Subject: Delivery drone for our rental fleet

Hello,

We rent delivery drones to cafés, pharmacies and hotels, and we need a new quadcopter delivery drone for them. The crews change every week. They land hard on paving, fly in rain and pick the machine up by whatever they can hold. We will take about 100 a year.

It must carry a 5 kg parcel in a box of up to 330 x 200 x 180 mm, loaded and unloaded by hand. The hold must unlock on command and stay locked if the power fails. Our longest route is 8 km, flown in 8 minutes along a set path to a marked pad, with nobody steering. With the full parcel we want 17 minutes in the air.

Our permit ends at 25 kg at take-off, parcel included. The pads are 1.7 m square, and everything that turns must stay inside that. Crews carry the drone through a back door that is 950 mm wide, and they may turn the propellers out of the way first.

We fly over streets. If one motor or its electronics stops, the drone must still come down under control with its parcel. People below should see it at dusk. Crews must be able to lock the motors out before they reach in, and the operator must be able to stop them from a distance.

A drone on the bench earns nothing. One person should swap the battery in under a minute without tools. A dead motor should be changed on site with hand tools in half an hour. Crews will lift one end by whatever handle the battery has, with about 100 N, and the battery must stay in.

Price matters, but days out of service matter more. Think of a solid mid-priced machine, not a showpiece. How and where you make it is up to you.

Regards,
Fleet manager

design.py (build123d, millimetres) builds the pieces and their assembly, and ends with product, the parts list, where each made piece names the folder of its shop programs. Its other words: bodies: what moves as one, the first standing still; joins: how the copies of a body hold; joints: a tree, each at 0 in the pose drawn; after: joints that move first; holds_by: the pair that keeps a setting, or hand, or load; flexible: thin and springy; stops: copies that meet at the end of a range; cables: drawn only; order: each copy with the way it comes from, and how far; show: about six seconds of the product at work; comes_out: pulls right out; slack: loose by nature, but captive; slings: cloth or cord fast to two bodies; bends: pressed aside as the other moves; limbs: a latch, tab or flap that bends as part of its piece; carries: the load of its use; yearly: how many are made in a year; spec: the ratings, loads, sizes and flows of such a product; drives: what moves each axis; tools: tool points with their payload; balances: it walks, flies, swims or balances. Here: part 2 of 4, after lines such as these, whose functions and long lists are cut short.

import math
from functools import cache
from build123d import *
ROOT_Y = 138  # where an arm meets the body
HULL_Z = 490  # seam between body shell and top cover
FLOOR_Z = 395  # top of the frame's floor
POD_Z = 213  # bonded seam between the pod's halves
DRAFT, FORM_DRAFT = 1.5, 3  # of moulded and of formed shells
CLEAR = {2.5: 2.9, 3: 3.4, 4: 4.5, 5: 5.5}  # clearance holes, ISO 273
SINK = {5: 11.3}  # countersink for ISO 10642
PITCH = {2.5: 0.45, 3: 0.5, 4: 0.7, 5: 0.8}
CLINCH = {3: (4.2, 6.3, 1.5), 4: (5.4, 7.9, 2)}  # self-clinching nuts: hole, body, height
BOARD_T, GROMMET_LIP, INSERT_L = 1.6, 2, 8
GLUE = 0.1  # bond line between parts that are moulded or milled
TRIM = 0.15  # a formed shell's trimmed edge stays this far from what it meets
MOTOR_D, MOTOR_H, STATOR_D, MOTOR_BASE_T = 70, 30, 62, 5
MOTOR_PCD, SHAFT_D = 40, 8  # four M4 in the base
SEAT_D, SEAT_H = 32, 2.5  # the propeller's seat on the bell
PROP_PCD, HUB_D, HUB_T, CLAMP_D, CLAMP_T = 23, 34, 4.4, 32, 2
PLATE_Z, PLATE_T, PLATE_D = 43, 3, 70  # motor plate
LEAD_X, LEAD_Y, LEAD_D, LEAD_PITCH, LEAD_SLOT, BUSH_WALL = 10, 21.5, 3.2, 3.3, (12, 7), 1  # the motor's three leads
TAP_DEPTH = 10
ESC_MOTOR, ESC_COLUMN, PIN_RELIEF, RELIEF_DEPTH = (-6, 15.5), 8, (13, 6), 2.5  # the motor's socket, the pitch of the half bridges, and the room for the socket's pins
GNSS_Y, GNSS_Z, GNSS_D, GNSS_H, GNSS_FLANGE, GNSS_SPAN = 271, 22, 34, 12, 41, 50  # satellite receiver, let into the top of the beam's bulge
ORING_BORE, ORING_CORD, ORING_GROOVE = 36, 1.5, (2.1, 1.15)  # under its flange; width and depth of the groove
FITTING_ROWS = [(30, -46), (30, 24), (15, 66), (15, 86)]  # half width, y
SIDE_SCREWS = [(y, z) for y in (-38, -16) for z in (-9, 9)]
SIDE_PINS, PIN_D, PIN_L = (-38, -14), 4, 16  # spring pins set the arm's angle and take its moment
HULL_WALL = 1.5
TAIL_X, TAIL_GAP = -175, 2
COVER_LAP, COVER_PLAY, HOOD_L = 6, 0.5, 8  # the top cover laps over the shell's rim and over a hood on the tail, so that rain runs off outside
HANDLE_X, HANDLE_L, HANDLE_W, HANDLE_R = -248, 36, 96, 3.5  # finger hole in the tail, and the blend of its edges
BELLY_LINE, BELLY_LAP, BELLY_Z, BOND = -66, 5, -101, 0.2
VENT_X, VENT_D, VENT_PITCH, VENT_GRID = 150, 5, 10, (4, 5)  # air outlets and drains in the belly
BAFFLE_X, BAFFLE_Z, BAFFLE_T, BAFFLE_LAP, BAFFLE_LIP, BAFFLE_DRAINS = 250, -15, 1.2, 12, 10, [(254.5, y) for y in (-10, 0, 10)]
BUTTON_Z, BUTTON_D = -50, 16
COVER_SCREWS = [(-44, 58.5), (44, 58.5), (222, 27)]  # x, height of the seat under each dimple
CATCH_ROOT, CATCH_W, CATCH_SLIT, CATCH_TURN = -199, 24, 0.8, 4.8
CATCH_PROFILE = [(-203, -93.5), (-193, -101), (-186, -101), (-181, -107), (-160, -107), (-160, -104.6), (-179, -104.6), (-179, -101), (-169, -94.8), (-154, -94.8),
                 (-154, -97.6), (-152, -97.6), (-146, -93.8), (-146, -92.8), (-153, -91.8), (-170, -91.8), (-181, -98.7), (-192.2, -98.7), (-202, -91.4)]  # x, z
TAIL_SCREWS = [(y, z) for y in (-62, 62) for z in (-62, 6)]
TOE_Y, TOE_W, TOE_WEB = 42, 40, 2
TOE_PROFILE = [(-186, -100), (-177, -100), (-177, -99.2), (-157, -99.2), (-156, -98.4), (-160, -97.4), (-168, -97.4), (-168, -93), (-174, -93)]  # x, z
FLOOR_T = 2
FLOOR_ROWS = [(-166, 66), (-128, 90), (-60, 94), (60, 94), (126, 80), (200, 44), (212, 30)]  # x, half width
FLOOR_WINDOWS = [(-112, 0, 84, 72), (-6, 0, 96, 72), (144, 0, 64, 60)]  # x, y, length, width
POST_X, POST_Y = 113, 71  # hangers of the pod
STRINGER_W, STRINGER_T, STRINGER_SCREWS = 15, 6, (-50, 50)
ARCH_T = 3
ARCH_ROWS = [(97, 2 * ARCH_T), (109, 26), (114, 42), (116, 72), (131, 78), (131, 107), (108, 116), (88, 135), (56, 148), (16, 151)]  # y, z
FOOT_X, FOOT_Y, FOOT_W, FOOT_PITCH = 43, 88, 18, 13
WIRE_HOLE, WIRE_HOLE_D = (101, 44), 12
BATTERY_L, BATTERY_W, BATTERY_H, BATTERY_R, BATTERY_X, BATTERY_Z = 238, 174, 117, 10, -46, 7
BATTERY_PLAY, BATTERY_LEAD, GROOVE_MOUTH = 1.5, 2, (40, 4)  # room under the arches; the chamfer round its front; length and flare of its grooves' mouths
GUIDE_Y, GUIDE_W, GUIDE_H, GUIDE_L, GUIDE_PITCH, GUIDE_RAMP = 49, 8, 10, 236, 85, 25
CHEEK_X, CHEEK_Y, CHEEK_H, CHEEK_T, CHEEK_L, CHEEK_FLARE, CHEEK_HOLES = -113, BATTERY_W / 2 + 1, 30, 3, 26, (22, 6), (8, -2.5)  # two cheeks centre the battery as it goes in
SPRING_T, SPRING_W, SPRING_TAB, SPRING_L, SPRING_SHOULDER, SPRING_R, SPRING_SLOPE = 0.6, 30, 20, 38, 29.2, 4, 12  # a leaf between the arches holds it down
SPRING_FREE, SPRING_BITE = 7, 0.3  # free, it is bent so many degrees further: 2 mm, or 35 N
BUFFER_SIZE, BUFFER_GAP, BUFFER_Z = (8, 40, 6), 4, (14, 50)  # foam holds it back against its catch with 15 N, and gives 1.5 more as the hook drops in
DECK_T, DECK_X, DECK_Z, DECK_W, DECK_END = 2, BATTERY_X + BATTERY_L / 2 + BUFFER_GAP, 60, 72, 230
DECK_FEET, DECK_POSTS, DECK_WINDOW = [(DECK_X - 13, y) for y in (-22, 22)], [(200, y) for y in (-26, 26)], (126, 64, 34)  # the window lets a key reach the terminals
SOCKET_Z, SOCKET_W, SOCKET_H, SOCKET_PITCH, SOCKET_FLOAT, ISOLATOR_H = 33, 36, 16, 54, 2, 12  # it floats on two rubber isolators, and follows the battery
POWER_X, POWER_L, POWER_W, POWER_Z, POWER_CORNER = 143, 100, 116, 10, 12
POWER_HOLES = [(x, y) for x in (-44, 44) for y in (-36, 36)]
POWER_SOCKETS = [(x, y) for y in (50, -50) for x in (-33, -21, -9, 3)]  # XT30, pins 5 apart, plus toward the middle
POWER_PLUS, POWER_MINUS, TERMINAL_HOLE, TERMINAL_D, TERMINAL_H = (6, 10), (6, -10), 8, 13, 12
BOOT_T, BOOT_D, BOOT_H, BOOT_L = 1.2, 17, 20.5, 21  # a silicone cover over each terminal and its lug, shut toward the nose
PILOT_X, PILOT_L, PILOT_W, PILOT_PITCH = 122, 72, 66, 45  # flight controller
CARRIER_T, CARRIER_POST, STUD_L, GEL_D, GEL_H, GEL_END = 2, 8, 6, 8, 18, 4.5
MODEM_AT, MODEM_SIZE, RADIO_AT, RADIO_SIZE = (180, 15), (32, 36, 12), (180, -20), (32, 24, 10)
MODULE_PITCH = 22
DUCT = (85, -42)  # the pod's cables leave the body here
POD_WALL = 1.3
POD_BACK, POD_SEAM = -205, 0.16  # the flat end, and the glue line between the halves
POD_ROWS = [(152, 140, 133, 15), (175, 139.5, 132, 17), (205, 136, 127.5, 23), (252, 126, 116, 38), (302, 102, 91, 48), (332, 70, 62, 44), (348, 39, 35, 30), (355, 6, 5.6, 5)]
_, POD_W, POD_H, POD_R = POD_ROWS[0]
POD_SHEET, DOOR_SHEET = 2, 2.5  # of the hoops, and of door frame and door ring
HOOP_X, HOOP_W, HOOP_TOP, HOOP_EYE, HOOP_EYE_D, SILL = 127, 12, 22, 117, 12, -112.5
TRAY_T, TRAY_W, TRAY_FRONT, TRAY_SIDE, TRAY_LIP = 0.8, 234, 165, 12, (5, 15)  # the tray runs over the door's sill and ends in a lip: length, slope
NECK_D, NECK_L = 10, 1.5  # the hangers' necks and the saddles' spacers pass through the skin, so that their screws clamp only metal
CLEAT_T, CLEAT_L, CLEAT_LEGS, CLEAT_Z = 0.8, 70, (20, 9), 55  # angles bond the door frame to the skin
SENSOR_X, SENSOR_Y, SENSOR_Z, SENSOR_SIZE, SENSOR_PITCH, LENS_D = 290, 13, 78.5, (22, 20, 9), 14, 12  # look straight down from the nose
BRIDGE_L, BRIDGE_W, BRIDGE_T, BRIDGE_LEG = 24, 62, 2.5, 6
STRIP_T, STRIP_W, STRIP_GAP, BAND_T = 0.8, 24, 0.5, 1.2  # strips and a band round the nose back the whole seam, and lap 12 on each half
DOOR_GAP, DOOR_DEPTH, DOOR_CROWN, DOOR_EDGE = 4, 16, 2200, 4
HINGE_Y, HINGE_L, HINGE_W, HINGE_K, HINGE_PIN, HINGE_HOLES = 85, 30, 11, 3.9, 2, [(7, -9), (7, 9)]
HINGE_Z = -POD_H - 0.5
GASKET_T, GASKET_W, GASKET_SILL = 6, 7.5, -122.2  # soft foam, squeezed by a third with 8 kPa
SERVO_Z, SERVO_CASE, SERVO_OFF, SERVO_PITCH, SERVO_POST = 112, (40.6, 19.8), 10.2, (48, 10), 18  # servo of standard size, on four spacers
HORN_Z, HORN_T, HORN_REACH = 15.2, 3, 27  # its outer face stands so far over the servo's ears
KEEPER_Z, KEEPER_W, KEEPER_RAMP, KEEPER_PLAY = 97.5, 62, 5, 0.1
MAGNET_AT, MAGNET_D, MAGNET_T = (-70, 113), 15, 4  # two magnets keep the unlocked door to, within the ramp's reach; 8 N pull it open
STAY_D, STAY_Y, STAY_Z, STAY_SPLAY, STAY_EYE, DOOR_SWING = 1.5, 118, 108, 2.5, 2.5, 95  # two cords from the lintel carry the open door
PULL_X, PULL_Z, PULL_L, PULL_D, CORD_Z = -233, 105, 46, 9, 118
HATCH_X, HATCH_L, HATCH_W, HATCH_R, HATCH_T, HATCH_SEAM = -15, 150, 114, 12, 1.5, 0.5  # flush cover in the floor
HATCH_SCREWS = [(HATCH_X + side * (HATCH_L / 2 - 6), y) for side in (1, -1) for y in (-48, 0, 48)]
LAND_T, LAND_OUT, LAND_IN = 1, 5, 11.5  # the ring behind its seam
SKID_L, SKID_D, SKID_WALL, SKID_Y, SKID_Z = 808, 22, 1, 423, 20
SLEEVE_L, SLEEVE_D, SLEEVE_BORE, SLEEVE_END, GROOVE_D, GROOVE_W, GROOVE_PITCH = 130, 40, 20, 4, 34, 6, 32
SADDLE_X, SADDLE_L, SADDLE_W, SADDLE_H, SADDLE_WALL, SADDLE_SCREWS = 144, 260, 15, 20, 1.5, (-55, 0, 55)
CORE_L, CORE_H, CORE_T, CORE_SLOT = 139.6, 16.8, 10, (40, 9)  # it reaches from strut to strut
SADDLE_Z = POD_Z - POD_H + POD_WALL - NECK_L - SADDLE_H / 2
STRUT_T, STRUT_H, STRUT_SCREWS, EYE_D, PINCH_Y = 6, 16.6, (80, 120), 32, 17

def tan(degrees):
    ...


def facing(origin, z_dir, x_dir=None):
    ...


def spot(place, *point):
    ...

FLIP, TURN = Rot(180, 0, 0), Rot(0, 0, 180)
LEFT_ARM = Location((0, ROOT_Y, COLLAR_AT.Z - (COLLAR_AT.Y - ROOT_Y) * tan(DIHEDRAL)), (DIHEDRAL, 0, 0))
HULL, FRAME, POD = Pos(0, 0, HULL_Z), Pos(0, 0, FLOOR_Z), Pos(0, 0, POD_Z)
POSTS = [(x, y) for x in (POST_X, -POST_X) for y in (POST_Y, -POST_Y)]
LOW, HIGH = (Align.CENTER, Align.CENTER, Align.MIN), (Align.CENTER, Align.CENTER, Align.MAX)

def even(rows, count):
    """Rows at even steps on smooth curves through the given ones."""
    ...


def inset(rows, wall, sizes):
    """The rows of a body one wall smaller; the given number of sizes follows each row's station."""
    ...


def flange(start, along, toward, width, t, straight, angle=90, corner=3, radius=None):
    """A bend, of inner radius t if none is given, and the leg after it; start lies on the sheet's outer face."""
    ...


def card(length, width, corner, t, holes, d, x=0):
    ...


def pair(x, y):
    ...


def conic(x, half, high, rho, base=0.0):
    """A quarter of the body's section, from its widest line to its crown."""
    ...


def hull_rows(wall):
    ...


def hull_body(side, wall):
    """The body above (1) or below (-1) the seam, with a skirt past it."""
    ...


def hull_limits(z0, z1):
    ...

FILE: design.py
@cache
def belly_body(wall):
    with BuildPart() as part:
        add(hull_body(-1, HULL_WALL + BOND + wall))
        split(bisect_by=Plane.XY.offset(BELLY_Z + wall))
    return part.part


BELLY_HOLES = {14: POSTS, 10: [DUCT], VENT_D: [(VENT_X + at.position.X, at.position.Y) for at in GridLocations(VENT_PITCH, VENT_PITCH, *VENT_GRID).local_locations] + BAFFLE_DRAINS}


def make_belly():
    with BuildPart() as part:
        add(belly_body(0))
        add(hull_limits(BELLY_Z - 1, BELLY_LINE + BELLY_LAP), mode=Mode.INTERSECT)
        add(belly_body(HULL_WALL), mode=Mode.SUBTRACT)
        for d, places in BELLY_HOLES.items():
            with Locations(*places):
                Hole(d / 2)
    return part.part


def make_rain_baffle():
    """A wall across the nose; its rim is bonded to belly and shell, and its lip reaches toward the inlet"""
    def zone(x0, x1, z0, z1):
        return Solid.make_box(x1 - x0, 2 * ROOT_Y, z1 - z0, Plane((x0, -ROOT_Y, z0)))

    back, face, step = BAFFLE_X - BAFFLE_LAP, BAFFLE_X + BAFFLE_T, BELLY_LINE + BELLY_LAP + 1
    with BuildPart() as part:
        add(belly_body(HULL_WALL + BOND) & zone(back, face, BELLY_Z, step))
        add(hull_body(-1, HULL_WALL + BOND) & zone(back, face + BAFFLE_LIP, step, BAFFLE_Z))
        add(zone(face, face + BAFFLE_LIP, step, BAFFLE_Z - BAFFLE_T), mode=Mode.SUBTRACT)
        add(belly_body(HULL_WALL + BOND + BAFFLE_T) & zone(back, BAFFLE_X, BELLY_Z, 0), mode=Mode.SUBTRACT)
    return part.part


def tail_body(wall):
    sections = [Wire([conic(x, m * half, high, rho) for m in (1, -1) for high, rho in ((up, above), (-down, below))])
                for x, half, up, down, above, below in hull_rows(wall) if x < TAIL_X + 15]
    with BuildPart() as part:
        add(Solid.make_loft(sections))
        split(bisect_by=Plane.XY.offset(BELLY_Z + wall))
        with BuildSketch(Plane.XY.offset(-120)):
            with Locations((HANDLE_X, 0)):
                Ellipse(HANDLE_L / 2 + wall, HANDLE_W / 2 + wall)
        extrude(amount=200, mode=Mode.SUBTRACT)
        fillet([e for e in part.edges(Select.NEW) if abs((e @ 0).Z - (e @ 1).Z) < e.length - 1], HANDLE_R - wall)
    return part.part


def make_tail():
    """The battery's grip, with the catch that holds it in."""
    back = BATTERY_X - BATTERY_L / 2
    seats = [facing((back, y, z), (-1, 0, 0)) for y, z in TAIL_SCREWS]
    with BuildPart() as room:
        add(tail_body(HULL_WALL))
        with Locations(*seats):
            Cylinder(5.5, 100, align=LOW, mode=Mode.SUBTRACT)
    with BuildPart() as part:
        add(tail_body(0))
        add(room.part, mode=Mode.SUBTRACT)
        split(bisect_by=Plane.YZ.offset(TAIL_X - TAIL_GAP), keep=Keep.BOTTOM)
        mouth = part.faces().filter_by(Plane.YZ).sort_by(SortBy.AREA)[-1]
        extrude(mouth.split(Plane.XY.offset(1.5)), amount=TAIL_GAP + HOOD_L, dir=(1, 0, 0))
        with BuildSketch(Plane.XZ.offset(TOE_Y), Plane.XZ.offset(-TOE_Y)):
            Polygon(*TOE_PROFILE, align=None)
        extrude(amount=TOE_W / 2, both=True)
        (x, z), (y, boss) = TOE_PROFILE[-2], TAIL_SCREWS[2]
        with BuildSketch(Plane.YZ.offset(x)):
            Polygon((TOE_Y - TOE_W / 2, z), (TOE_Y + TOE_W / 2, z), (y + 4, boss), (y - 4, boss), align=None)
            mirror(about=Plane.YZ)
        extrude(amount=-TOE_WEB)
        with Locations(*seats):
            Cylinder(5.5, back - TAIL_X + TAIL_GAP, align=LOW)
            Cylinder(CLEAR[4] / 2, 20, mode=Mode.SUBTRACT)
        with Locations(*[seat * Pos(0, 0, 3) for seat in seats]):
            Cylinder(4, 100, align=LOW, mode=Mode.SUBTRACT)
        with Locations((CATCH_ROOT, 0, BELLY_Z)):
            Box(40, CATCH_W + 2 * CATCH_SLIT, 16, align=(Align.MIN, Align.CENTER, Align.CENTER), mode=Mode.SUBTRACT)
        with BuildSketch(Plane.XZ):
            Polygon(*CATCH_PROFILE, align=None)
        extrude(amount=CATCH_W / 2, both=True)
    return part.part


# ================================================================ frame
GUIDE_SCREWS = [(BATTERY_X + k * GUIDE_PITCH, side * GUIDE_Y) for side in (1, -1) for k in (-1, 0, 1)]
CHEEKS = [Pos(CHEEK_X, side * CHEEK_Y) * turn for side, turn in ((1, Pos()), (-1, TURN))]
CHEEK_SCREWS = [tuple(spot(cheek, *at))[:2] for cheek in CHEEKS for at in pair(*CHEEK_HOLES)]
SPRING = Pos(0, 0, BATTERY_Z + BATTERY_H - SPRING_BITE + SPRING_R + SPRING_T) * Rot(0, SPRING_SLOPE, 0) * Pos(0, 0, -SPRING_R - SPRING_T)
ARCH_PINS = [(side * at.Y, at.Z) for side in (1, -1) for at in (spot(FRAME.inverse() * LEFT_ARM, 0, y, 0) for y in SIDE_PINS)]
ARCH_FEET = [(FOOT_X + k * FOOT_PITCH, side * (FOOT_Y - 1)) for side in (1, -1) for k in (0, 1)]
STRINGER_HOLES = [(x, side * POST_Y) for side in (1, -1) for x in STRINGER_SCREWS]
BOARD_POSTS = [(POWER_X + x, y) for x, y in POWER_HOLES]
PILOT_HOLES = [(x * PILOT_PITCH / 2, y * PILOT_PITCH / 2) for x in (1, -1) for y in (1, -1)]
GEL_MOUNTS = [(PILOT_X + x, y) for x, y in PILOT_HOLES]
MODULE_SCREWS = [(x + k * MODULE_PITCH / 2, y) for x, y in (MODEM_AT, RADIO_AT) for k in (1, -1)]


def make_floor():
    with BuildPart() as part:
        with BuildSketch() as outline:
            Polygon(*[(x, -y) for x, y in FLOOR_ROWS], *FLOOR_ROWS[::-1], align=None)
            fillet(outline.vertices(), 10)
            for x, y, length, width in FLOOR_WINDOWS:
                with Locations((x, y)):
                    RectangleRounded(length, width, 10, mode=Mode.SUBTRACT)
            for d, places in ((CLEAR[5], POSTS), (CLEAR[4], ARCH_FEET + [(-x, -y) for x, y in ARCH_FEET] + STRINGER_HOLES), (CLINCH[4][0], DECK_FEET),
                              (CLEAR[3], GUIDE_SCREWS + CHEEK_SCREWS + BOARD_POSTS + DECK_POSTS), (16, [DUCT])):
                with Locations(*places):
                    Circle(d / 2, mode=Mode.SUBTRACT)
        extrude(amount=-FLOOR_T)
    return part.part


def make_stringer():
    """Stiffens the floor between the arches' feet and the hangers."""
    with BuildPart() as part:
        with BuildSketch():
            SlotCenterToCenter(2 * POST_X + 3, STRINGER_W)
            with Locations(*[(x, 0) for x in STRINGER_SCREWS]):
                Circle(4 / 2, mode=Mode.SUBTRACT)
        extrude(amount=STRINGER_T)
        with Locations(*[(x, 0, STRINGER_T) for x in (POST_X, -POST_X)]):
            CounterSinkHole(CLEAR[5] / 2, SINK[5] / 2, counter_sink_angle=90)
    return part.part


def make_arch():
    """A bulkhead round the battery; two of them lead the arms' moments into the floor."""
    x, t = FITTING_ROWS[0][0], ARCH_T
    top = HULL_Z + COVER_SCREWS[1][1] - FLOOR_Z
    rows = ARCH_ROWS[:-1] + [(ARCH_ROWS[-1][0], top - 2 * t)]
    heel = FOOT_Y - FOOT_W / 2
    with BuildPart() as part:
        with BuildSketch(Plane.YZ.offset(x)) as outline:
            Polygon(*rows, *[(-y, z) for y, z in rows[::-1]], align=None)
            fillet([v for v in outline.vertices() if 2 * t + 1 < v.Y and abs(v.X) > 20], 6)
            with Locations((0, BATTERY_Z + BATTERY_H + BATTERY_PLAY)):
                RectangleRounded(BATTERY_W + 2 * BATTERY_PLAY, BATTERY_H + BATTERY_PLAY + 0.7, BATTERY_R + 0.7, align=(Align.CENTER, Align.MAX), mode=Mode.SUBTRACT)
            with Locations((0, spot(SPRING, 0, 0, SPRING_T).Z + (x + t + spot(SPRING, 0, 0, SPRING_T).X) * tan(SPRING_SLOPE))):
                Rectangle(SPRING_TAB + 0.6, t, align=(Align.CENTER, Align.MAX), mode=Mode.SUBTRACT)  # for the battery's spring
            with Locations(*ARCH_PINS):
                Circle(PIN_D / 2, mode=Mode.SUBTRACT)
            Rectangle(2 * heel, 20, mode=Mode.SUBTRACT)
            for side in (1, -1):
                with Locations((side * WIRE_HOLE[0], WIRE_HOLE[1])):
                    Circle(WIRE_HOLE_D / 2, mode=Mode.SUBTRACT)
                for y, z in SIDE_SCREWS:
                    at = spot(FRAME.inverse() * LEFT_ARM, 0, y, z)
                    with Locations((side * at.Y, at.Z)):
                        Circle(CLEAR[4] / 2, mode=Mode.SUBTRACT)
                with Locations((side * 36, BATTERY_Z + BATTERY_H + 12)):
                    SlotOverall(40, 9, mode=Mode.SUBTRACT)
        extrude(amount=t)
        for side in (1, -1):
            add(flange((x, side * FOOT_Y, 2 * t), (0, 0, -1), (1, 0, 0), FOOT_W, t, 15 + FOOT_PITCH))
        add(flange((x, 0, top - 2 * t), (0, 0, 1), (1, 0, 0), 2 * ARCH_ROWS[-1][0], t, 17))
        with Locations(*[(fx, fy, t) for fx, fy in ARCH_FEET]):
            Hole(CLINCH[4][0] / 2, t)
        with Locations((COVER_SCREWS[1][0], 0, top)):
            Hole(CLINCH[3][0] / 2, t)
    return part.part


def make_deck():
    """Stops the battery, holds its socket, and carries the avionics over the power board."""
    t = DECK_T
    with BuildPart() as part:
        with BuildSketch(Plane.YZ.offset(DECK_X)):
            with Locations((0, 2 * t)):
                Rectangle(DECK_W, DECK_Z - 3 * t, align=(Align.CENTER, Align.MIN))
            with Locations((0, SOCKET_Z)):
                RectangleRounded(SOCKET_W + 2 * SOCKET_FLOAT, SOCKET_H + 2 * SOCKET_FLOAT, 3, mode=Mode.SUBTRACT)
                with GridLocations(SOCKET_PITCH, 0, 2, 1):
                    Circle(CLEAR[3] / 2, mode=Mode.SUBTRACT)
        extrude(amount=t)
        add(flange((DECK_X + t, 0, 2 * t), (0, 0, -1), (-1, 0, 0), DECK_W, t, 18))
        add(flange((DECK_X, 0, DECK_Z - t), (0, 0, 1), (1, 0, 0), DECK_W, t, DECK_END - DECK_X - 2 * t, corner=14))
        with Locations(*[(x, y, t) for x, y in DECK_FEET]):
            Hole(CLEAR[4] / 2, t)
        with BuildSketch(Plane.XY.offset(DECK_Z)):
            with Locations(*GEL_MOUNTS, *MODULE_SCREWS, *DECK_POSTS, (COVER_SCREWS[2][0], 0)):
                Circle(CLEAR[3] / 2)
            with Locations((DECK_WINDOW[0], 0)):
                RectangleRounded(*DECK_WINDOW[1:], 8)
        extrude(amount=t, mode=Mode.SUBTRACT)
    return part.part


def make_battery_guide():
    """Its rear end ramps down to the floor, and lifts a battery that is offered low."""
    half = GUIDE_L / 2
    with BuildPart() as part:
        with BuildSketch(Plane.XZ) as side:
            Polygon((-half, 0), (half, 0), (half, GUIDE_H), (GUIDE_RAMP - half, GUIDE_H), (-half, 0.8), align=None)
            fillet(side.vertices().group_by(Axis.Y)[-1].sort_by(Axis.X)[0], 20)
        extrude(amount=GUIDE_W / 2, both=True)
        with GridLocations(GUIDE_PITCH, 0, 3, 1):
            Hole(3 / 2)
    return part.part


def make_battery_cheek():
    """Its face lies on y = 0, and flares at both ends, so that it serves either side."""
    half, (run, flare), toe = CHEEK_L / 2, CHEEK_FLARE, BATTERY_Z
    face = [(-half - run, flare), (-half, 0), (half, 0), (half + run, flare)]
    with BuildPart() as part:
        with BuildSketch(Plane.XY.offset(BATTERY_R)):
            Polygon(*face, *[(x, y + CHEEK_T) for x, y in face[::-1]], align=None)
        extrude(amount=CHEEK_H - BATTERY_R)
        with BuildSketch(Plane.YZ):
            Polygon((-toe, 0), (CHEEK_T, 0), (CHEEK_T, 2 * toe - 1), (0, 2 * toe - 1), (-toe, toe - 1), align=None)
        extrude(amount=half, both=True)
        with Locations(*pair(*CHEEK_HOLES)):
            Cylinder(2.3 / 2, 8.5, align=LOW, mode=Mode.SUBTRACT)
    return part.part


def make_battery_spring():
    """A shallow V, whose tabs lie in slots of the arches and whose shoulders keep it between them."""
    with BuildPart() as part:
        for width, length in ((SPRING_W, SPRING_SHOULDER), (SPRING_TAB, SPRING_L)):
            Box(length, width, SPRING_T, align=(Align.MAX, Align.CENTER, Align.MIN))
            fillet(part.edges(Select.LAST).filter_by(Axis.Z).group_by(Axis.X)[0], 1)
            add(flange((0, 0, 0), (1, 0, 0), (0, 0, 1), width, SPRING_T, length, 2 * SPRING_SLOPE, 1, SPRING_R))
    return part.part


def make_power_board():
    with BuildPart() as part:
        add(card(POWER_L, POWER_W, POWER_CORNER, BOARD_T, POWER_HOLES, 3.2))
        with Locations(POWER_PLUS, POWER_MINUS):
            Hole(TERMINAL_HOLE / 2)
        with Locations(*POWER_SOCKETS):
            with GridLocations(0, XT30_PITCH, 1, 2):
                Hole(XT30_PIN / 2)
    return part.part


def make_flight_controller():
    return card(PILOT_L, PILOT_W, 3, BOARD_T, PILOT_HOLES, 3.2)


def make_controller_carrier():
    """Gives the flight controller the mass that its gel mounts are tuned to."""
    return card(PILOT_L, PILOT_W, 3, CARRIER_T, PILOT_HOLES, CLEAR[3])


# ================================================================ pod
def pod_section(half, high, radius):
    with BuildSketch() as section:
        Polygon((half + 10 * tan(FORM_DRAFT), -10), (half - high * tan(FORM_DRAFT), high), (high * tan(FORM_DRAFT) - half, high), (-half - 10 * tan(FORM_DRAFT), -10), align=None)
        fillet(section.vertices().group_by(Axis.Y)[-1], radius)
    return section.sketch


@cache
def pod_body(wall):
    """Half the pod, with a skirt past the seam and past the door."""
    rows = [(POD_ROWS[0][0], POD_W - wall, POD_H - wall, POD_R)] + inset(even(POD_ROWS, 14), wall, 2)[1:]
    sections = [Plane.YZ.offset(x) * pod_section(half, high, min(radius - wall, 0.88 * high)) for x, half, high, radius in rows]
    with BuildPart() as part:
        loft(sections)
        extrude(sections[0], amount=POD_BACK - 15 - POD_ROWS[0][0])
    return part.part


def pod_half(holes, hatch=False):
    with BuildPart() as part:
        add(pod_body(0))
        add(pod_body(POD_WALL), mode=Mode.SUBTRACT)
        with Locations((POD_BACK + TRIM, 0, POD_SEAM / 2)):
            Box(600, 300, 150, align=(Align.MIN, Align.CENTER, Align.MIN), mode=Mode.INTERSECT)
        for x, y, d in holes:
            with Locations((x, y)):
                Hole(d / 2)
        if hatch:
            extrude(hatch_outline(0), amount=2 * POD_H, mode=Mode.SUBTRACT)
    return part.part


def hatch_outline(grow):
    with BuildSketch() as outline:
        with Locations((HATCH_X, 0)):
            RectangleRounded(HATCH_L + 2 * grow, HATCH_W + 2 * grow, max(HATCH_R + grow, 3))
    return outline.sketch


def make_hatch():
    with BuildPart() as part:
        extrude(hatch_outline(-HATCH_SEAM), amount=HATCH_T)
        with Locations(*HATCH_SCREWS):
            Hole(CLEAR[3] / 2)
    return part.part


def make_hatch_ring():
    """Bonded behind the hatch's seam; carries its nuts"""
    with BuildPart() as part:
        extrude(hatch_outline(LAND_OUT), amount=-LAND_T)
        extrude(hatch_outline(-LAND_IN), amount=-LAND_T, mode=Mode.SUBTRACT)
        with Locations(*HATCH_SCREWS):
            Hole(CLINCH[3][0] / 2)
    return part.part


POD_ROOF_HOLES = [(x, y, NECK_D + 0.5) for x, y in POSTS] + [(*DUCT, 10)]
POD_FLOOR_HOLES = [(side * SADDLE_X, y, NECK_D + 0.5) for side in (1, -1) for y in SADDLE_SCREWS]
SENSOR_PLACES = [(SENSOR_X, y) for y in (-SENSOR_Y, SENSOR_Y)]
SENSOR_SCREWS = [(x + k * SENSOR_PITCH / 2, y) for x, y in SENSOR_PLACES for k in (1, -1)]
SENSOR_WINDOWS = [(x, y, LENS_D + 4) for x, y in SENSOR_PLACES]


def make_pod_upper():
    return pod_half(POD_ROOF_HOLES)


def make_pod_lower():
    return pod_half(POD_FLOOR_HOLES + SENSOR_WINDOWS, hatch=True)


def make_sensor_bridge():
    """Bonded into the pod's nose; holds camera and range finder over their windows"""
    with BuildPart() as part:
        with Locations((SENSOR_X, 0, SENSOR_Z - BRIDGE_T)):
            Box(BRIDGE_L, BRIDGE_W, 40, align=LOW)
        with Locations((SENSOR_X, 0, SENSOR_Z)):
            Box(BRIDGE_L, BRIDGE_W - 2 * BRIDGE_LEG, 40, align=LOW, mode=Mode.SUBTRACT)
        add(pod_body(POD_WALL + BOND / 2), mode=Mode.INTERSECT)
        with Locations(*[(x, y, SENSOR_Z) for x, y in SENSOR_SCREWS]):
            Hole(CLEAR[2.5] / 2, BRIDGE_T)
    return part.part


def pod_outline(less, sill=None):
    """The pod's whole section, made smaller all round, or with a higher sill."""
    half, top = POD_W - less, POD_H - less
    low = -top if sill is None else sill
    side = [(half + low * tan(FORM_DRAFT), low), (half, 0), (half - top * tan(FORM_DRAFT), top)]
    with BuildSketch() as outline:
        Polygon(*side, *[(-y, z) for y, z in side[::-1]], align=None)
        fillet([v for v in outline.vertices() if abs(v.Y) > 1], max(POD_R - less, 3))
        fillet([v for v in outline.vertices() if abs(v.Y) < 1], 60)
    return outline.sketch


def make_pod_hoop():
    """Leads the load from the hangers and the parcel to the saddle"""
    t, inner = POD_SHEET, POD_H - POD_WALL
    with BuildPart() as part:
        with BuildSketch(Plane.YZ.offset(HOOP_X)):
            add(pod_outline(POD_WALL + BOND))
            Rectangle(300, 2 * (inner - 2 * t), mode=Mode.INTERSECT)
            add(pod_outline(POD_WALL + HOOP_W, SILL), mode=Mode.SUBTRACT)
            with Locations((0, inner - 2 * t)):
                Rectangle(2 * (POD_W - POD_R), HOOP_TOP, align=(Align.CENTER, Align.MAX))
            with Locations((-DUCT[1], HOOP_EYE)):
                Circle(HOOP_EYE_D / 2, mode=Mode.SUBTRACT)
        extrude(amount=t)
        add(flange((HOOP_X, 0, 2 * t - inner), (0, 0, -1), (1, 0, 0), 236, t, 20))
        for side in (1, -1):
            add(flange((HOOP_X + t, side * POST_Y, inner - 2 * t), (0, 0, 1), (-1, 0, 0), 44, t, 22))
        with Locations(*[(SADDLE_X, y, t - inner) for y in SADDLE_SCREWS]):
            Hole(CLINCH[4][0] / 2, t)
        with Locations(*[(POST_X, side * POST_Y, inner) for side in (1, -1)]):
            Hole(CLEAR[5] / 2, t)
    return part.part


BAND_X = HOOP_X + POD_SHEET + STRIP_GAP
REAR_STRIP = (POD_BACK + DOOR_SHEET + STRIP_GAP, -BAND_X)


def seam_strip(length):
    """Bonded behind the seam of the pod's sides"""
    t = STRIP_T
    with BuildPart() as part:
        Box(length, STRIP_W / 2, t, align=(Align.CENTER, Align.MAX, Align.MIN))
        add(flange((0, 0, 0), (0, 1, 0), (0, 0, 1), length, t, STRIP_W / 2, 2 * FORM_DRAFT, 1))
    return part.part


def make_seam_strip():
    return seam_strip(2 * (HOOP_X - STRIP_GAP))


def make_rear_seam_strip():
    return seam_strip(REAR_STRIP[1] - REAR_STRIP[0])


def make_nose_band():
    """Bonded behind the seam of the pod's nose; it pilots the lower half into line with the upper one"""
    with BuildPart() as part:
        add(pod_body(POD_WALL + BOND))
        add(pod_body(POD_WALL + BOND + BAND_T), mode=Mode.SUBTRACT)
        with Locations((BAND_X, 0, 0)):
            Box(300, 300, STRIP_W / 2, align=(Align.MIN, Align.CENTER, Align.MIN), mode=Mode.INTERSECT)
        mirror(about=Plane.XY)
    return part.part


def make_cargo_floor():
    t, front, back, (lip, slope) = TRAY_T, TRAY_FRONT, POD_BACK + DOOR_SHEET + 0.5, TRAY_LIP
    with BuildPart() as part:
        for start, width in ((back, TRAY_W), (POD_BACK, TRAY_W - 2)):
            with Locations((start, 0, 0)):
                Box(front - start, width, t, align=(Align.MIN, Align.CENTER, Align.MIN))
        for side in (1, -1):
            add(flange(((back + front) / 2 - 2, side * TRAY_W / 2, 0), (0, side, 0), (0, 0, 1), front - back - 4, t, TRAY_SIDE))
        add(flange((front, 0, 0), (1, 0, 0), (0, 0, 1), TRAY_W - 40, t, 24))  # the parcel's stop
        add(flange((POD_BACK, 0, t), (-1, 0, 0), (0, 0, -1), TRAY_W - 2, t, lip, slope, 2))
    return part.part


def make_door_cleat():
    """Its long leg lies on the skin at z = 0, its short one on the door frame"""
    t, (long, short) = CLEAT_T, CLEAT_LEGS
    with BuildPart() as part:
        Box(CLEAT_L, long - 2 * t, t, align=(Align.CENTER, Align.MAX, Align.MIN))
        add(flange((0, 0, 0), (0, 1, 0), (0, 0, 1), CLEAT_L, t, short - 2 * t, corner=1))
    return part.part


HINGE_SCREWS = [(side * HINGE_Y + y, HINGE_Z + z) for side in (1, -1) for z, y in HINGE_HOLES]
SERVO_HOLES = [(i * SERVO_PITCH[0] / 2 - SERVO_OFF, k * SERVO_PITCH[1] / 2) for i in (1, -1) for k in (1, -1)]


def door_ring_outline(splay, lintel, sill):
    """A ring whose deep top bar leads the latch's pull to both sides."""
    with BuildSketch() as opening:
        add(pod_outline(POD_WALL + HOOP_W - 2, sill))
        split(bisect_by=Plane.XZ.offset(-lintel))
        fillet(opening.vertices().group_by(Axis.Y)[-1], 10)
    with BuildSketch() as outline:
        add(pod_outline(POD_WALL + BOND))
        add(opening.sketch, mode=Mode.SUBTRACT)
        with Locations(*HINGE_SCREWS):
            Circle(2.5 / 2, mode=Mode.SUBTRACT)
        with Locations((STAY_Y + splay, STAY_Z), (splay - STAY_Y, STAY_Z)):
            Circle(STAY_EYE / 2, mode=Mode.SUBTRACT)
        with Locations(MAGNET_AT):
            Circle(MAGNET_D / 2 + GLUE, mode=Mode.SUBTRACT)
    return outline.sketch

def make_door_frame():
    """Bonded into the pod's mouth; carries the hinges, the gasket and the latch servo"""
    half, post = TRAY_W / 2, POD_W - HOOP_W
    with BuildPart() as part:
        with BuildSketch(Plane.YZ):
            add(door_ring_outline(STAY_SPLAY, KEEPER_Z + 3.5, SILL))
            for side in (1, -1):  # the opening narrows to the tray, and covers the ends of its sides
                Polygon(*[(side * y, SILL + z) for y, z in ((half, -1), (post, -1), (post, 5 * TRAY_SIDE), (half, TRAY_SIDE + 3))][::side], align=None)
            with Locations(*[(y, SERVO_Z + z) for y, z in SERVO_HOLES]):
                Circle(CLEAR[3] / 2, mode=Mode.SUBTRACT)
        extrude(amount=DOOR_SHEET)
    return part.part


def make_door_ring():
    """Bonded into the door; its keeper takes the latch"""
    t, catch = DOOR_SHEET, DOOR_GAP + DOOR_SHEET + SERVO_POST - HORN_Z + HORN_T + KEEPER_PLAY
    with BuildPart() as part:
        with BuildSketch(Plane.YZ):
            add(door_ring_outline(-STAY_SPLAY, KEEPER_Z + t, SILL - 2))
        extrude(amount=-t)
        add(flange((-t, 0, KEEPER_Z + t), (0, 0, -1), (1, 0, 0), KEEPER_W, t, catch + KEEPER_RAMP + 4 - t))
        with BuildSketch(Plane.XY.offset(KEEPER_Z)) as slot:  # the horn rides up the ramp and draws the door onto its gasket
            side = [(catch - HORN_T - 1, KEEPER_W / 2 - 5), (catch + KEEPER_RAMP, KEEPER_W / 2 - 5), (catch + KEEPER_RAMP, KEEPER_W / 2 - 8), (catch, 6)]
            Polygon(*[(x, -y) for x, y in side], *side[::-1], align=None)
            fillet(slot.vertices(), 0.5)
        extrude(amount=-t, mode=Mode.SUBTRACT)
    return part.part


def make_door_gasket():
    with BuildPart() as part:
        with BuildSketch(Plane.YZ):
            add(pod_outline(3.5, GASKET_SILL))
            add(pod_outline(3.5 + GASKET_W, GASKET_SILL + GASKET_W), mode=Mode.SUBTRACT)
        extrude(amount=-GASKET_T)
    return part.part


@cache
def door_body(wall):
    with BuildPart() as part:
        for x in (8, -DOOR_DEPTH - 2):
            with BuildSketch(Plane.YZ.offset(x)):
                add(pod_outline(wall - x * tan(FORM_DRAFT)))
        loft()
        with Locations((DOOR_CROWN - DOOR_DEPTH, 0, 0)):
            Sphere(DOOR_CROWN - wall, mode=Mode.INTERSECT)
        fillet(part.faces().filter_by(GeomType.SPHERE).edges(), DOOR_EDGE - wall)
    return part.part


def make_door():
    with BuildPart() as part:
        add(door_body(0))
        add(door_body(POD_WALL), mode=Mode.SUBTRACT)
        split(bisect_by=Plane.YZ.offset(-TRIM), keep=Keep.BOTTOM)
        with Locations(facing((0, 0, CORD_Z), (1, 0, 0))):
            Hole(1)
    return part.part


def make_door_pull():
    with BuildPart() as part:
        with BuildSketch(Plane.XZ) as section:
            Polygon((0, 0), (0, -PULL_L), (PULL_D / 2, -PULL_L), (PULL_D / 2, 12 - PULL_L), (2, 0), align=None)
            fillet(section.vertices().group_by(Axis.X)[-1], 2.5)
        revolve(axis=Axis.Z)
        Hole(1, 14)
    return part.part


POST_L = FLOOR_Z - FLOOR_T - POD_Z - POD_H + POD_WALL
POST_NECK = FLOOR_Z - FLOOR_T - HULL_Z - BELLY_Z + GROMMET_LIP
POST_PROFILE = [(NECK_D / 2 - 0.3, 0), (NECK_D / 2, 0.3), (NECK_D / 2, NECK_L), (7, NECK_L), (7, POST_L - POST_NECK - 12), (12, POST_L - POST_NECK - 2), (12, POST_L - POST_NECK),
                (5, POST_L - POST_NECK), (5, POST_L - 0.5), (4.5, POST_L)]


def make_hanger():
    """Hangs the pod under the frame; its collar carries the belly on a grommet."""
    with BuildPart() as part:
        with BuildSketch(Plane.XZ):
            Polygon((0, POST_L), (0, 0), *POST_PROFILE, align=None)
        revolve(axis=Axis.Z)
        Hole((5 - PITCH[5]) / 2)
        with Locations(Pos(0, 0, POST_L), FLIP):
            Hole(5 / 2, TAP_DEPTH + 2)
    return part.part


# ================================================================ landing gear
def make_saddle():
    with BuildPart() as part:
        with BuildSketch(Plane.XZ):
            Rectangle(SADDLE_W, SADDLE_H)
            Rectangle(SADDLE_W - 2 * SADDLE_WALL, SADDLE_H - 2 * SADDLE_WALL, mode=Mode.SUBTRACT)
        extrude(amount=SADDLE_L / 2, both=True)
        with Locations(*[(0, y) for y in SADDLE_SCREWS]):
            Hole(CLEAR[4] / 2)
        with Locations(*[facing((-SADDLE_W / 2, side * y, 0), (-1, 0, 0)) for side in (1, -1) for y in STRUT_SCREWS]):
            Hole(CLEAR[4] / 2, SADDLE_WALL)
    return part.part


def make_saddle_core():
    """Fills the saddle between the struts, so that its screws clamp through solid metal"""
    with BuildPart() as part:
        with BuildSketch(Plane.YZ) as outline:
            Rectangle(CORE_L, CORE_H)
            chamfer(outline.vertices(), 1)  # lead-in
            with GridLocations(SADDLE_SCREWS[-1], 0, 2, 1):
                SlotOverall(*CORE_SLOT, mode=Mode.SUBTRACT)
        extrude(amount=CORE_T / 2, both=True)
        with Locations(*[(0, y) for y in SADDLE_SCREWS]):
            Hole(CLEAR[5] / 2)  # wide enough for the screws to find them wherever the core lies
    return part.part


PINCH_SEAT, SLIT_Z, SLIT_W = -9, -3, 1.6


def make_strut():
    """A blade from the saddle to the skid, whose slit eye a screw draws shut; the origin is the eye."""
    root, knee, rise, h = STRUT_SCREWS[0] - 10 - SKID_Y, SADDLE_L / 2 + 8 - SKID_Y, SADDLE_Z - SKID_Z, STRUT_H / 2
    lug = -PINCH_Y - 5
    with BuildPart() as part:
        with BuildSketch() as outline:
            Polygon((root, rise + h), (root, rise - h), (knee - 6, rise - h), (lug - 8, SLIT_Z + SLIT_W / 2), (0, SLIT_Z + SLIT_W / 2), (0, 8), (knee, rise + h), align=None)
            fillet([v for v in outline.vertices() if abs(v.X - knee) < 8], 30)
            chamfer(outline.vertices().group_by(Axis.X)[0], 1)  # lead-in
            Circle(EYE_D / 2)
            with Locations((lug, PINCH_SEAT)):
                Rectangle(-lug, SLIT_Z - PINCH_SEAT, align=Align.MIN)
            with Locations((lug - 2, SLIT_Z)):
                Rectangle(-lug, SLIT_W, align=(Align.MIN, Align.CENTER), mode=Mode.SUBTRACT)
            Circle(SKID_D / 2 + 0.05, mode=Mode.SUBTRACT)
            with Locations(*[(y - SKID_Y, rise) for y in STRUT_SCREWS]):
                Circle(4 / 2, mode=Mode.SUBTRACT)
        extrude(amount=STRUT_T / 2, both=True)
        with Locations(facing((-PINCH_Y, PINCH_SEAT, 0), (0, -1, 0))):
            Hole(3 / 2, 30)
            Hole(CLEAR[3] / 2, SLIT_Z - PINCH_SEAT)
    return part.part


def make_skid():
    with BuildPart() as part:
        with BuildSketch(Plane.YZ):
            Circle(SKID_D / 2)
            Circle(SKID_D / 2 - SKID_WALL, mode=Mode.SUBTRACT)
        extrude(amount=SKID_L / 2, both=True)
    return part.part


@cache
def foot_blank():
    with BuildPart() as part:
        with BuildSketch(Plane.XY) as section:
            Rectangle(SLEEVE_L, SLEEVE_D / 2, align=(Align.CENTER, Align.MIN))
            with Locations((0, GROOVE_D / 2)):
                with GridLocations(GROOVE_PITCH, 0, 4, 1):
                    Trapezoid(GROOVE_W + 3, 4, 110, align=(Align.CENTER, Align.MIN), mode=Mode.SUBTRACT)
            fillet(section.vertices().group_by(Axis.Y)[-1], 2)
        revolve(axis=Axis.X)
    return part.part


def make_foot():
    with BuildPart() as part:
        add(foot_blank())
        with Locations(facing((-SLEEVE_L / 2, 0, 0), (-1, 0, 0))):
            Hole(SLEEVE_BORE / 2, SLEEVE_L - SLEEVE_END)  # stretched over the skid
    return part.part


# ================================================================ bought units
STATOR_Z, STATOR_H, BELL_HUB_Z = 8, 15, 23
BEARING_D, BEARING_W, BEARING_Z = 16, 5, (1, 17)  # two 688
BASE_HOLES = [at.position for at in PolarLocations(MOTOR_PCD / 2, 4, 45).local_locations]
SEAT_HOLES = [at.position + (0, 0, MOTOR_H) for at in PolarLocations(PROP_PCD / 2, 4, 45).local_locations]
SOCKET_NOSE, SOCKET_FLANGE, SOCKET_LUG = 9.5, 4, 7
LUG_W, LUG_T, LUG_D, LUG_BARREL = 11, 1.6, 7, (9, 20)  # crimped on the socket's leads; the barrel's ends from the screw
XT30_W, XT30_T, XT30_H, XT30_GRIP, XT30_PITCH, XT30_PIN = 10.2, 5.2, 9, 5, 5, 1.8  # Amass XT30
XT30_FLAT_L, XT30_FLAT_PINS = 13, [(0, XT30_PITCH, 1.9), (10, 11, 1)]  # its right-angle socket; place, pitch and hole of the contacts and of the two feet
MR30_W, MR30_PITCH, MR30_HOLE = 11.6, 3.5, 1.9  # Amass MR30: three poles in a shell as thick and high as the XT30's
ELBOW_H, ELBOW_L, ELBOW_LEADS = 7, 4, 4.5  # its plug: height, reach toward the motor, and height of the leads
ESC_PHASES = [(ESC_MOTOR[0] + k * MR30_PITCH, ESC_MOTOR[1]) for k in (-1, 0, 1)]
SERVO_UP, SERVO_DOWN, SERVO_EAR, SERVO_SPLINE = 8.7, 26.6, 2.5, 5.9
BUTTON_HEAD, BUTTON_DEPTH, BUTTON_TRAVEL = 18, 15, 2
BUTTON_SEAL = 0.1  # its own squeezed seal under the head is left undrawn
HINGE_T = DOOR_GAP / 2
REED_SIZE = (20, 6, 5)
SEAL_D, SEAL_T, SEAL_SQUEEZE = 8, 2, 0.35  # keeps the rain out of the cover's screw holes


def make_motor_base():
    with BuildPart() as part:
        Cylinder(STATOR_D / 2 - 1.5, MOTOR_BASE_T, align=LOW)
        with Locations(*[(x * LEAD_X, y * LEAD_Y) for x in (1, -1) for y in (1, -1)]):
            Box(10, 5, MOTOR_BASE_T, align=LOW, mode=Mode.SUBTRACT)
        with Locations(*BASE_HOLES):
            Hole(4 / 2)
        Cylinder(BEARING_D / 2 + 2, BEARING_Z[1] + BEARING_W, align=LOW)  # bearing tube
        with Locations((0, 0, STATOR_Z + 2)):
            Cylinder(SEAT_D / 2, 8, align=LOW)  # carries the stator
        Hole(BEARING_D / 2 - 1.5)
        with Locations((0, 0, 0), (0, 0, BEARING_Z[1])):
            Cylinder(BEARING_D / 2, BEARING_Z[0] + BEARING_W, align=LOW, mode=Mode.SUBTRACT)
    return part.part


def make_motor_stator():
    with BuildPart() as part:
        with Locations((0, 0, STATOR_Z + STATOR_H / 2)):
            Cylinder(STATOR_D / 2, STATOR_H)
            Cylinder(STATOR_D / 2 - 1.5, STATOR_H + 3)  # the coils stand out at both ends
            Cylinder(SEAT_D / 2, 30, mode=Mode.SUBTRACT)
            with PolarLocations(STATOR_D / 2, 12, 15):
                Box(10, 1.5, 30, mode=Mode.SUBTRACT)
    return part.part


def make_motor_bearing():
    with BuildPart() as part:
        Cylinder(BEARING_D / 2, BEARING_W, align=LOW)
        Hole(SHAFT_D / 2 + 0.02)
    return part.part


def make_motor_bell():
    top, deck, r = MOTOR_H - SEAT_H, MOTOR_H - SEAT_H - 2, SHAFT_D / 2
    race, end = BEARING_Z[1] + BEARING_W + 0.03, MOTOR_H + HUB_T + CLAMP_T + 1
    with BuildPart() as part:
        with BuildSketch(Plane.XZ):
            Polygon((0, 0.2), (r + 1, 0.2), (r + 1, BEARING_Z[0] - 0.03), (r, BEARING_Z[0] - 0.03), (r, race), (r + 1, race), (r + 1, BELL_HUB_Z), (SEAT_D / 2 - 1, BELL_HUB_Z),
                    (SEAT_D / 2 - 1, deck), (STATOR_D / 2 + 0.4, deck), (STATOR_D / 2 + 0.4, MOTOR_BASE_T + 0.5), (MOTOR_D / 2, MOTOR_BASE_T + 0.5), (MOTOR_D / 2, top - 1.5),
                    (MOTOR_D / 2 - 1.5, top), (SEAT_D / 2, top), (SEAT_D / 2, MOTOR_H), (r, MOTOR_H), (r, end - 0.6), (r - 0.6, end), (0, end), align=None)
        revolve(axis=Axis.Z)
        with Locations((0, 0, deck)):
            with PolarLocations((SEAT_D + STATOR_D) / 4, 6):
                Cylinder(5, 2, align=LOW, mode=Mode.SUBTRACT)  # air windows
        with Locations(*SEAT_HOLES):
            Hole(3 / 2, MOTOR_H - BELL_HUB_Z)
    return part.part


def make_battery():
    """The origin is the middle of its underside"""
    front, groove, (run, flare) = BATTERY_L / 2, GUIDE_W / 2 + 0.3, GROOVE_MOUTH
    side = [(-front, groove), (front - run, groove), (front, groove + flare)]
    with BuildPart() as part:
        with BuildSketch(Plane.YZ):
            RectangleRounded(BATTERY_W, BATTERY_H, BATTERY_R, align=(Align.CENTER, Align.MIN))
        extrude(amount=front, both=True)
        chamfer(part.edges().group_by(Axis.X)[-1], BATTERY_LEAD)
        with BuildSketch():
            with GridLocations(0, 2 * GUIDE_Y, 1, 2):
                Polygon(*[(x, -y) for x, y in side], *side[::-1], align=None)
        extrude(amount=GUIDE_H - BATTERY_Z, mode=Mode.SUBTRACT)
        with Locations((front, 0, SOCKET_Z - BATTERY_Z)):
            Box(2 * (SOCKET_NOSE + TAIL_GAP), SOCKET_W + 0.4, SOCKET_H + 0.4, mode=Mode.SUBTRACT)
        with Locations(*[facing(at, (-1, 0, 0)) for at in BATTERY_HOLES]):
            Hole(4 / 2, TAP_DEPTH)
    return part.part


def make_battery_buffer():
    with BuildPart() as part:
        Box(*BUFFER_SIZE, align=LOW)
    return part.part


BATTERY_HOLES = [Vector(-BATTERY_L / 2, y, z + HULL_Z - FLOOR_Z - BATTERY_Z) for y, z in TAIL_SCREWS]


def make_battery_socket():
    """Its flange lies on z = 0, its nose reaches through the deck into the battery"""
    with BuildPart() as part:
        with BuildSketch():
            RectangleRounded(SOCKET_W, SOCKET_H, 3)
        extrude(amount=-ISOLATOR_H - DECK_T - BUFFER_GAP - SOCKET_NOSE)
        chamfer(part.edges().group_by(Axis.Z)[0], SOCKET_FLOAT)
        with BuildSketch():
            RectangleRounded(SOCKET_PITCH + 10, SOCKET_H + 4, 4)
            with GridLocations(SOCKET_PITCH, 0, 2, 1):
                Circle(CLEAR[3] / 2, mode=Mode.SUBTRACT)
        extrude(amount=SOCKET_FLANGE)
        with GridLocations(2 * POWER_PLUS[1], 0, 2, 1):
            Cylinder(3.5, SOCKET_LUG, align=LOW)
        Box(5, 8, SOCKET_LUG, align=LOW)  # signal pins
    return part.part


def make_power_terminal():
    with BuildPart() as part:
        Cylinder(TERMINAL_D / 2, TERMINAL_H, align=LOW)
        Cylinder(TERMINAL_HOLE / 2 - 0.1, BOARD_T, align=HIGH)
        with Locations((0, 0, TERMINAL_H)):
            Hole(5 / 2, TAP_DEPTH)
    return part.part


def make_cable_lug():
    near, far = LUG_BARREL
    with BuildPart() as part:
        with BuildSketch():
            Circle(LUG_W / 2)
            Rectangle(near + 1, LUG_W, align=(Align.MAX, Align.CENTER))
            Circle(5.3 / 2, mode=Mode.SUBTRACT)
        extrude(amount=LUG_T)
        with BuildSketch(Plane.YZ.offset(-near)):
            with Locations((0, LUG_D / 2 + 0.1)):
                Circle(LUG_D / 2)
                Circle(LUG_D / 2 - 1, mode=Mode.SUBTRACT)
        extrude(amount=near - far)
    return part.part


def make_terminal_cover():
    """Pushed down over terminal and lug, which it grips"""
    with BuildPart() as part:
        for d, width, height, mode in ((BOOT_D, LUG_W + 2 * BOOT_T, BOOT_H, Mode.ADD), (TERMINAL_D - 0.3, LUG_W, BOOT_H - BOOT_T, Mode.SUBTRACT)):
            with BuildSketch():
                Circle(d / 2)
                Rectangle(BOOT_L, width, align=(Align.MAX, Align.CENTER))
            extrude(amount=height, mode=mode)
        fillet(part.faces().sort_by(Axis.Z)[-1].edges().filter_by(lambda e: e.center().X > 1 - BOOT_L), 1)
    return part.part


def plug_outline(less, width=XT30_W):
    with BuildSketch() as outline:
        Rectangle(XT30_T - 2 * less, width - 2 * less)
        chamfer(outline.vertices().group_by(Axis.Y)[0], 1.2)  # the key
    return outline.sketch


def make_power_socket(length, width=XT30_W):
    with BuildPart() as part:
        extrude(plug_outline(0, width), amount=length)
        extrude(Pos(0, 0, length) * plug_outline(0.7, width), amount=-XT30_GRIP, mode=Mode.SUBTRACT)
    return part.part


def make_power_plug():
    with BuildPart() as part:
        extrude(plug_outline(0), amount=XT30_GRIP)
        extrude(plug_outline(0.68), amount=0.3 - XT30_GRIP)  # the sprung contacts grip
    return part.part


def make_motor_plug():
    """Its three leads leave sideways, toward +x."""
    with BuildPart() as part:
        with Locations((ELBOW_L, 0, 0)):
            Box(ELBOW_L + XT30_T / 2, MR30_W, ELBOW_H, align=(Align.MAX, Align.CENTER, Align.MIN))
        fillet(part.edges().group_by(Axis.Z)[-1].sort_by(Axis.X)[0], 2)
        extrude(plug_outline(0.68, MR30_W), amount=0.3 - XT30_GRIP)
    return part.part


def module(size, pitch, d, lens=0):
    """A boxed unit with two tapped holes in its back."""
    with BuildPart() as part:
        Box(*size, align=LOW)
        fillet(part.edges().filter_by(Axis.Z), 2)
        if lens:
            Cylinder(LENS_D / 2, size[2] + lens, align=LOW)
        with GridLocations(pitch, 0, 2, 1):
            Cylinder(d / 2, 6, align=LOW, mode=Mode.SUBTRACT)
    return part.part


def make_satellite_receiver():
    with BuildPart() as part:
        Cylinder(GNSS_FLANGE / 2, 4, align=LOW)
        fillet(part.edges().sort_by(Axis.Z)[-1], 2)
        Cylinder(GNSS_D / 2, GNSS_H, align=HIGH)
        with BuildSketch():
            SlotCenterToCenter(GNSS_SPAN, 8)
            with GridLocations(GNSS_SPAN, 0, 2, 1):
                Circle(3.2 / 2, mode=Mode.SUBTRACT)
        extrude(amount=2)
        with BuildSketch():
            Circle((ORING_BORE + ORING_CORD + ORING_GROOVE[0]) / 2)
            Circle((ORING_BORE + ORING_CORD - ORING_GROOVE[0]) / 2, mode=Mode.SUBTRACT)
        extrude(amount=ORING_GROOVE[1], mode=Mode.SUBTRACT)
    return part.part


def make_servo_case():
    """The ears' face toward the output lies on z = 0."""
    length, width = SERVO_CASE
    with BuildPart() as part:
        with Locations((-SERVO_OFF, 0, SERVO_UP)):
            Box(length, width, SERVO_UP + SERVO_EAR + SERVO_DOWN, align=HIGH)
        fillet(part.edges().filter_by(Axis.Z), 1)
        with BuildSketch():
            with Locations((-SERVO_OFF, 0)):
                RectangleRounded(SERVO_PITCH[0] + 6.5, width - 1.5, 1.5)
            with Locations(*SERVO_HOLES):
                Circle(CLEAR[3] / 2, mode=Mode.SUBTRACT)
        extrude(amount=-SERVO_EAR)
        with Locations((0, 0, SERVO_UP)):
            Hole(SERVO_SPLINE / 2 + 0.05, 8)
    return part.part


def make_servo_output():
    with BuildPart() as part:
        with Locations((0, 0, SERVO_UP - 8)):
            Cylinder(SERVO_SPLINE / 2, 8 + 4.5, align=LOW)
    return part.part


def make_servo_horn():
    with BuildPart() as part:
        with BuildSketch(Plane.XY.offset(HORN_Z)):
            with BuildLine():
                Polyline((-3.5, HORN_REACH - 3.5), (-5, 0), (5, 0), (3.5, HORN_REACH - 3.5))
                RadiusArc((-3.5, HORN_REACH - 3.5), (3.5, HORN_REACH - 3.5), 3.5)
            make_face()
        extrude(amount=HORN_T, dir=(0, 0, -1))
        with Locations((0, 0, HORN_Z)):
            Cylinder(6, HORN_Z - SERVO_UP - 1, align=HIGH)
        add(make_servo_output(), mode=Mode.SUBTRACT)
    return part.part


def make_door_stay():
    """A cord, knotted behind the frame's lintel and the door's; it hangs slack between them while the door is shut."""
    across, bend, knots = 2 * STAY_SPLAY, 1.2, (DOOR_SHEET + STAY_D, -DOOR_GAP - DOOR_SHEET - STAY_D)
    taut = 2 * (STAY_Z - HINGE_Z + HINGE_T) * math.sin(math.radians(DOOR_SWING / 2))
    drop = (taut - DOOR_GAP - across + 4 * (2 - math.pi / 2) * bend) / 2
    ends = [(knots[0], across / 2, 0), (knots[1], -across / 2, 0)]
    with BuildPart() as part:
        with BuildLine() as path:
            FilletPolyline(ends[0], *[(-HINGE_T, k * across / 2, z) for k, z in ((1, 0), (1, -drop), (-1, -drop), (-1, 0))], ends[1], radius=bend)
        with BuildSketch(Plane(ends[0], z_dir=(-1, 0, 0))):
            Circle(STAY_D / 2)
        sweep(path=path.line)
        with Locations(*[facing(end, (1, 0, 0)) for end in ends]):
            Cylinder(1.5 * STAY_D, 2 * STAY_D)
    return part.part


def hinge_leaf(knuckles):
    """Its back lies on z = 0 and the pin along y at z = HINGE_T."""
    pitch, line, clear = HINGE_L / 3, Pos(0, 0, HINGE_T) * Rot(90, 0, 0), HINGE_K / 2 + 0.2
    with BuildPart() as part:
        with Locations((-clear, 0, 0)):
            Box(HINGE_W - clear, HINGE_L, HINGE_T, align=(Align.MAX, Align.CENTER, Align.MIN))
        for k in knuckles:
            with Locations(line * Pos(0, 0, k * pitch)):
                Cylinder(HINGE_K / 2, pitch - 0.1)
                Box(clear, HINGE_T, pitch - 0.1, align=(Align.MAX, Align.MAX, Align.CENTER))
        with Locations(line):
            Cylinder(HINGE_PIN / 2 + 0.03 * (len(knuckles) == 1), HINGE_L, mode=Mode.SUBTRACT)
        with Locations(*[(-x, y, HINGE_T) for x, y in HINGE_HOLES]):
            CounterSinkHole(2.7 / 2, 5.6 / 2, counter_sink_angle=90)
    return part.part


def make_hinge_pin():
    with BuildPart() as part:
        Cylinder(HINGE_PIN / 2, HINGE_L, rotation=(90, 0, 0))
    return part.part


def make_button_body():
    with BuildPart() as part:
        Cylinder(BUTTON_HEAD / 2, 2, align=LOW)
        chamfer(part.edges().sort_by(Axis.Z)[-1], 0.8)
        Cylinder(BUTTON_D / 2, 9, align=HIGH)
        Cylinder(BUTTON_D / 2 - 1, BUTTON_DEPTH, align=HIGH)
        with Locations((0, 0, 2)):
            Hole(6.05, 2.5 + BUTTON_TRAVEL)
    return part.part


def make_button_cap():
    with BuildPart() as part:
        with Locations((0, 0, -0.5)):
            Cylinder(6, 2.8, align=LOW)
    return part.part


def make_reed_switch():
    with BuildPart() as part:
        Box(*REED_SIZE, align=LOW)
    return part.part


def make_grommet(hole, bore, panel=HULL_WALL):
    """The panel's outer face lies on z = 0."""
    with BuildPart() as part:
        with Locations((0, 0, GROMMET_LIP / 2), (0, 0, -panel - GROMMET_LIP / 2)):
            Cylinder(hole / 2 + GROMMET_LIP, GROMMET_LIP)
        fillet(part.edges(), 0.4 * GROMMET_LIP)
        Cylinder(hole / 2, panel, align=HIGH)  # the groove that the panel sits in
        Hole(bore / 2)
        fillet(part.edges().filter_by(GeomType.CIRCLE).filter_by(lambda e: abs(e.radius - bore / 2) < 0.01), 0.2 * GROMMET_LIP)
    return part.part


def make_lead_bush():
    """A sleeve that lines the lower plate's slot, and leaves it open as a drain; the motor's base and the leads keep it there."""
    with BuildPart() as part:
        with BuildSketch(Plane.XY.offset(PLATE_T)):
            SlotOverall(*[size + 0.2 for size in LEAD_SLOT])
            SlotOverall(*[size - 2 * BUSH_WALL for size in LEAD_SLOT], mode=Mode.SUBTRACT)
        extrude(amount=-PLATE_T - 1)
    return part.part


def make_lead_seal():
    """Sealant that fills the upper plate's slot round the leads"""
    with BuildPart() as part:
        with BuildSketch():
            SlotOverall(*LEAD_SLOT)
            with GridLocations(LEAD_PITCH, 0, 3, 1):
                Circle(LEAD_D / 2, mode=Mode.SUBTRACT)
        extrude(amount=PLATE_T)
    return part.part


def make_sleeve(across, bore, length, align=LOW):
    """A washer, a spacer, a threaded insert or a strip laid round a rim."""
    with BuildPart() as part:
        Cylinder(across / 2, length, align=align)
        Hole(bore / 2)
    return part.part


def make_isolator():
    with BuildPart() as part:
        Cylinder(5, ISOLATOR_H, align=LOW)
        with Locations(Pos(0, 0, ISOLATOR_H), FLIP):
            Hole(3 / 2, 5)
    return part.part


def make_gel_mount():
    """A column of gel between two tapped ends, which a spanner holds."""
    with BuildPart() as part:
        Cylinder(GEL_D / 2, GEL_H, align=LOW)
        with BuildSketch(Plane.XY, Plane.XY.offset(GEL_H - GEL_END)):
            RegularPolygon(GEL_D / 2 + 0.5, 6, major_radius=False)
        extrude(amount=GEL_END)
        with Locations(Pos(0, 0, GEL_H), FLIP):
            Hole(3 / 2, GEL_END)
    return part.part


# ================================================================ standard parts
HEADS = {"ISO4762": {2.5: (4.5, 2.5, 2), 3: (5.5, 3, 2.5), 4: (7, 4, 3)},  # across, high, key
         "ISO7380": {2.5: (4.7, 1.4, 1.5), 3: (5.7, 1.65, 2), 4: (7.6, 2.2, 2.5), 5: (9.5, 2.75, 3)},
         "ISO10642": {2.5: (5.6, 0, 1.5), 5: (11.2, 0, 3)}, "TAPPING": {2.9: (5.5, 2.4, 1.8)}}


@cache
def make_screw(name):
    kind, size = name.split()
    d, length = map(float, size.lstrip("M").split("x"))
    across, high, key = HEADS[kind][d]
    r, rim = d / 2, across / 2
    head = {"ISO4762": [(r, 0), (rim, 0), (rim, 0.9 * high), (0.9 * rim, high)], "ISO7380": [(r, 0), (rim, 0), (rim, 0.15 * high), (0.8 * rim, 0.6 * high), (0.42 * rim + 0.3, high)],
            "ISO10642": [(r, r - rim), (rim, 0)], "TAPPING": [(r, 0), (rim, 0), (rim, 0.55 * high), (0.65 * rim, high)]}[kind]
    with BuildPart() as part:
        with BuildSketch(Plane.XZ):
            Polygon((0, -length), (0.77 * r, -length), (r, 0.12 * d - length), *head, (0, high), align=None)
        revolve(axis=Axis.Z)
        with BuildSketch(Plane.XY.offset(high)):
            RegularPolygon(key / 2, 6, major_radius=False)
        extrude(amount=-0.55 * key, mode=Mode.SUBTRACT)
    return part.part


def make_clinch_nut(d):
    hole, body, high = CLINCH[d]
    with BuildPart() as part:
        Cylinder(body / 2, high, align=LOW)
        Cylinder(hole / 2, 0.9, align=HIGH)
        Hole(d / 2)
    return part.part


def make_hexagon(flats, d, length):
    """A nut, or a standoff that is tapped at both ends."""
    with BuildPart() as part:
        with BuildSketch():
            RegularPolygon(flats / 2, 6, major_radius=False)
        extrude(amount=length)
        with Locations(Pos(0, 0, length), FLIP):
            Hole(d / 2, min(length, 8))
    return part.part


def make_stud_standoff():
    """A standoff with a stud below and a thread above, each STUD_L long."""
    with BuildPart() as part:
        with BuildSketch():
            RegularPolygon(5.5 / 2, 6, major_radius=False)
        extrude(amount=CARRIER_POST)
        Cylinder(3 / 2, STUD_L, align=HIGH)
        chamfer(part.edges().sort_by(Axis.Z)[0], 0.3)
        with Locations((0, 0, CARRIER_POST)):
            Hole(3 / 2, STUD_L)
    return part.part


def make_round(d, length, edge):
    """A magnet or a dowel."""
    with BuildPart() as part:
        Cylinder(d / 2, length, align=LOW)
        chamfer(part.edges().filter_by(GeomType.CIRCLE), edge)
    return part.part
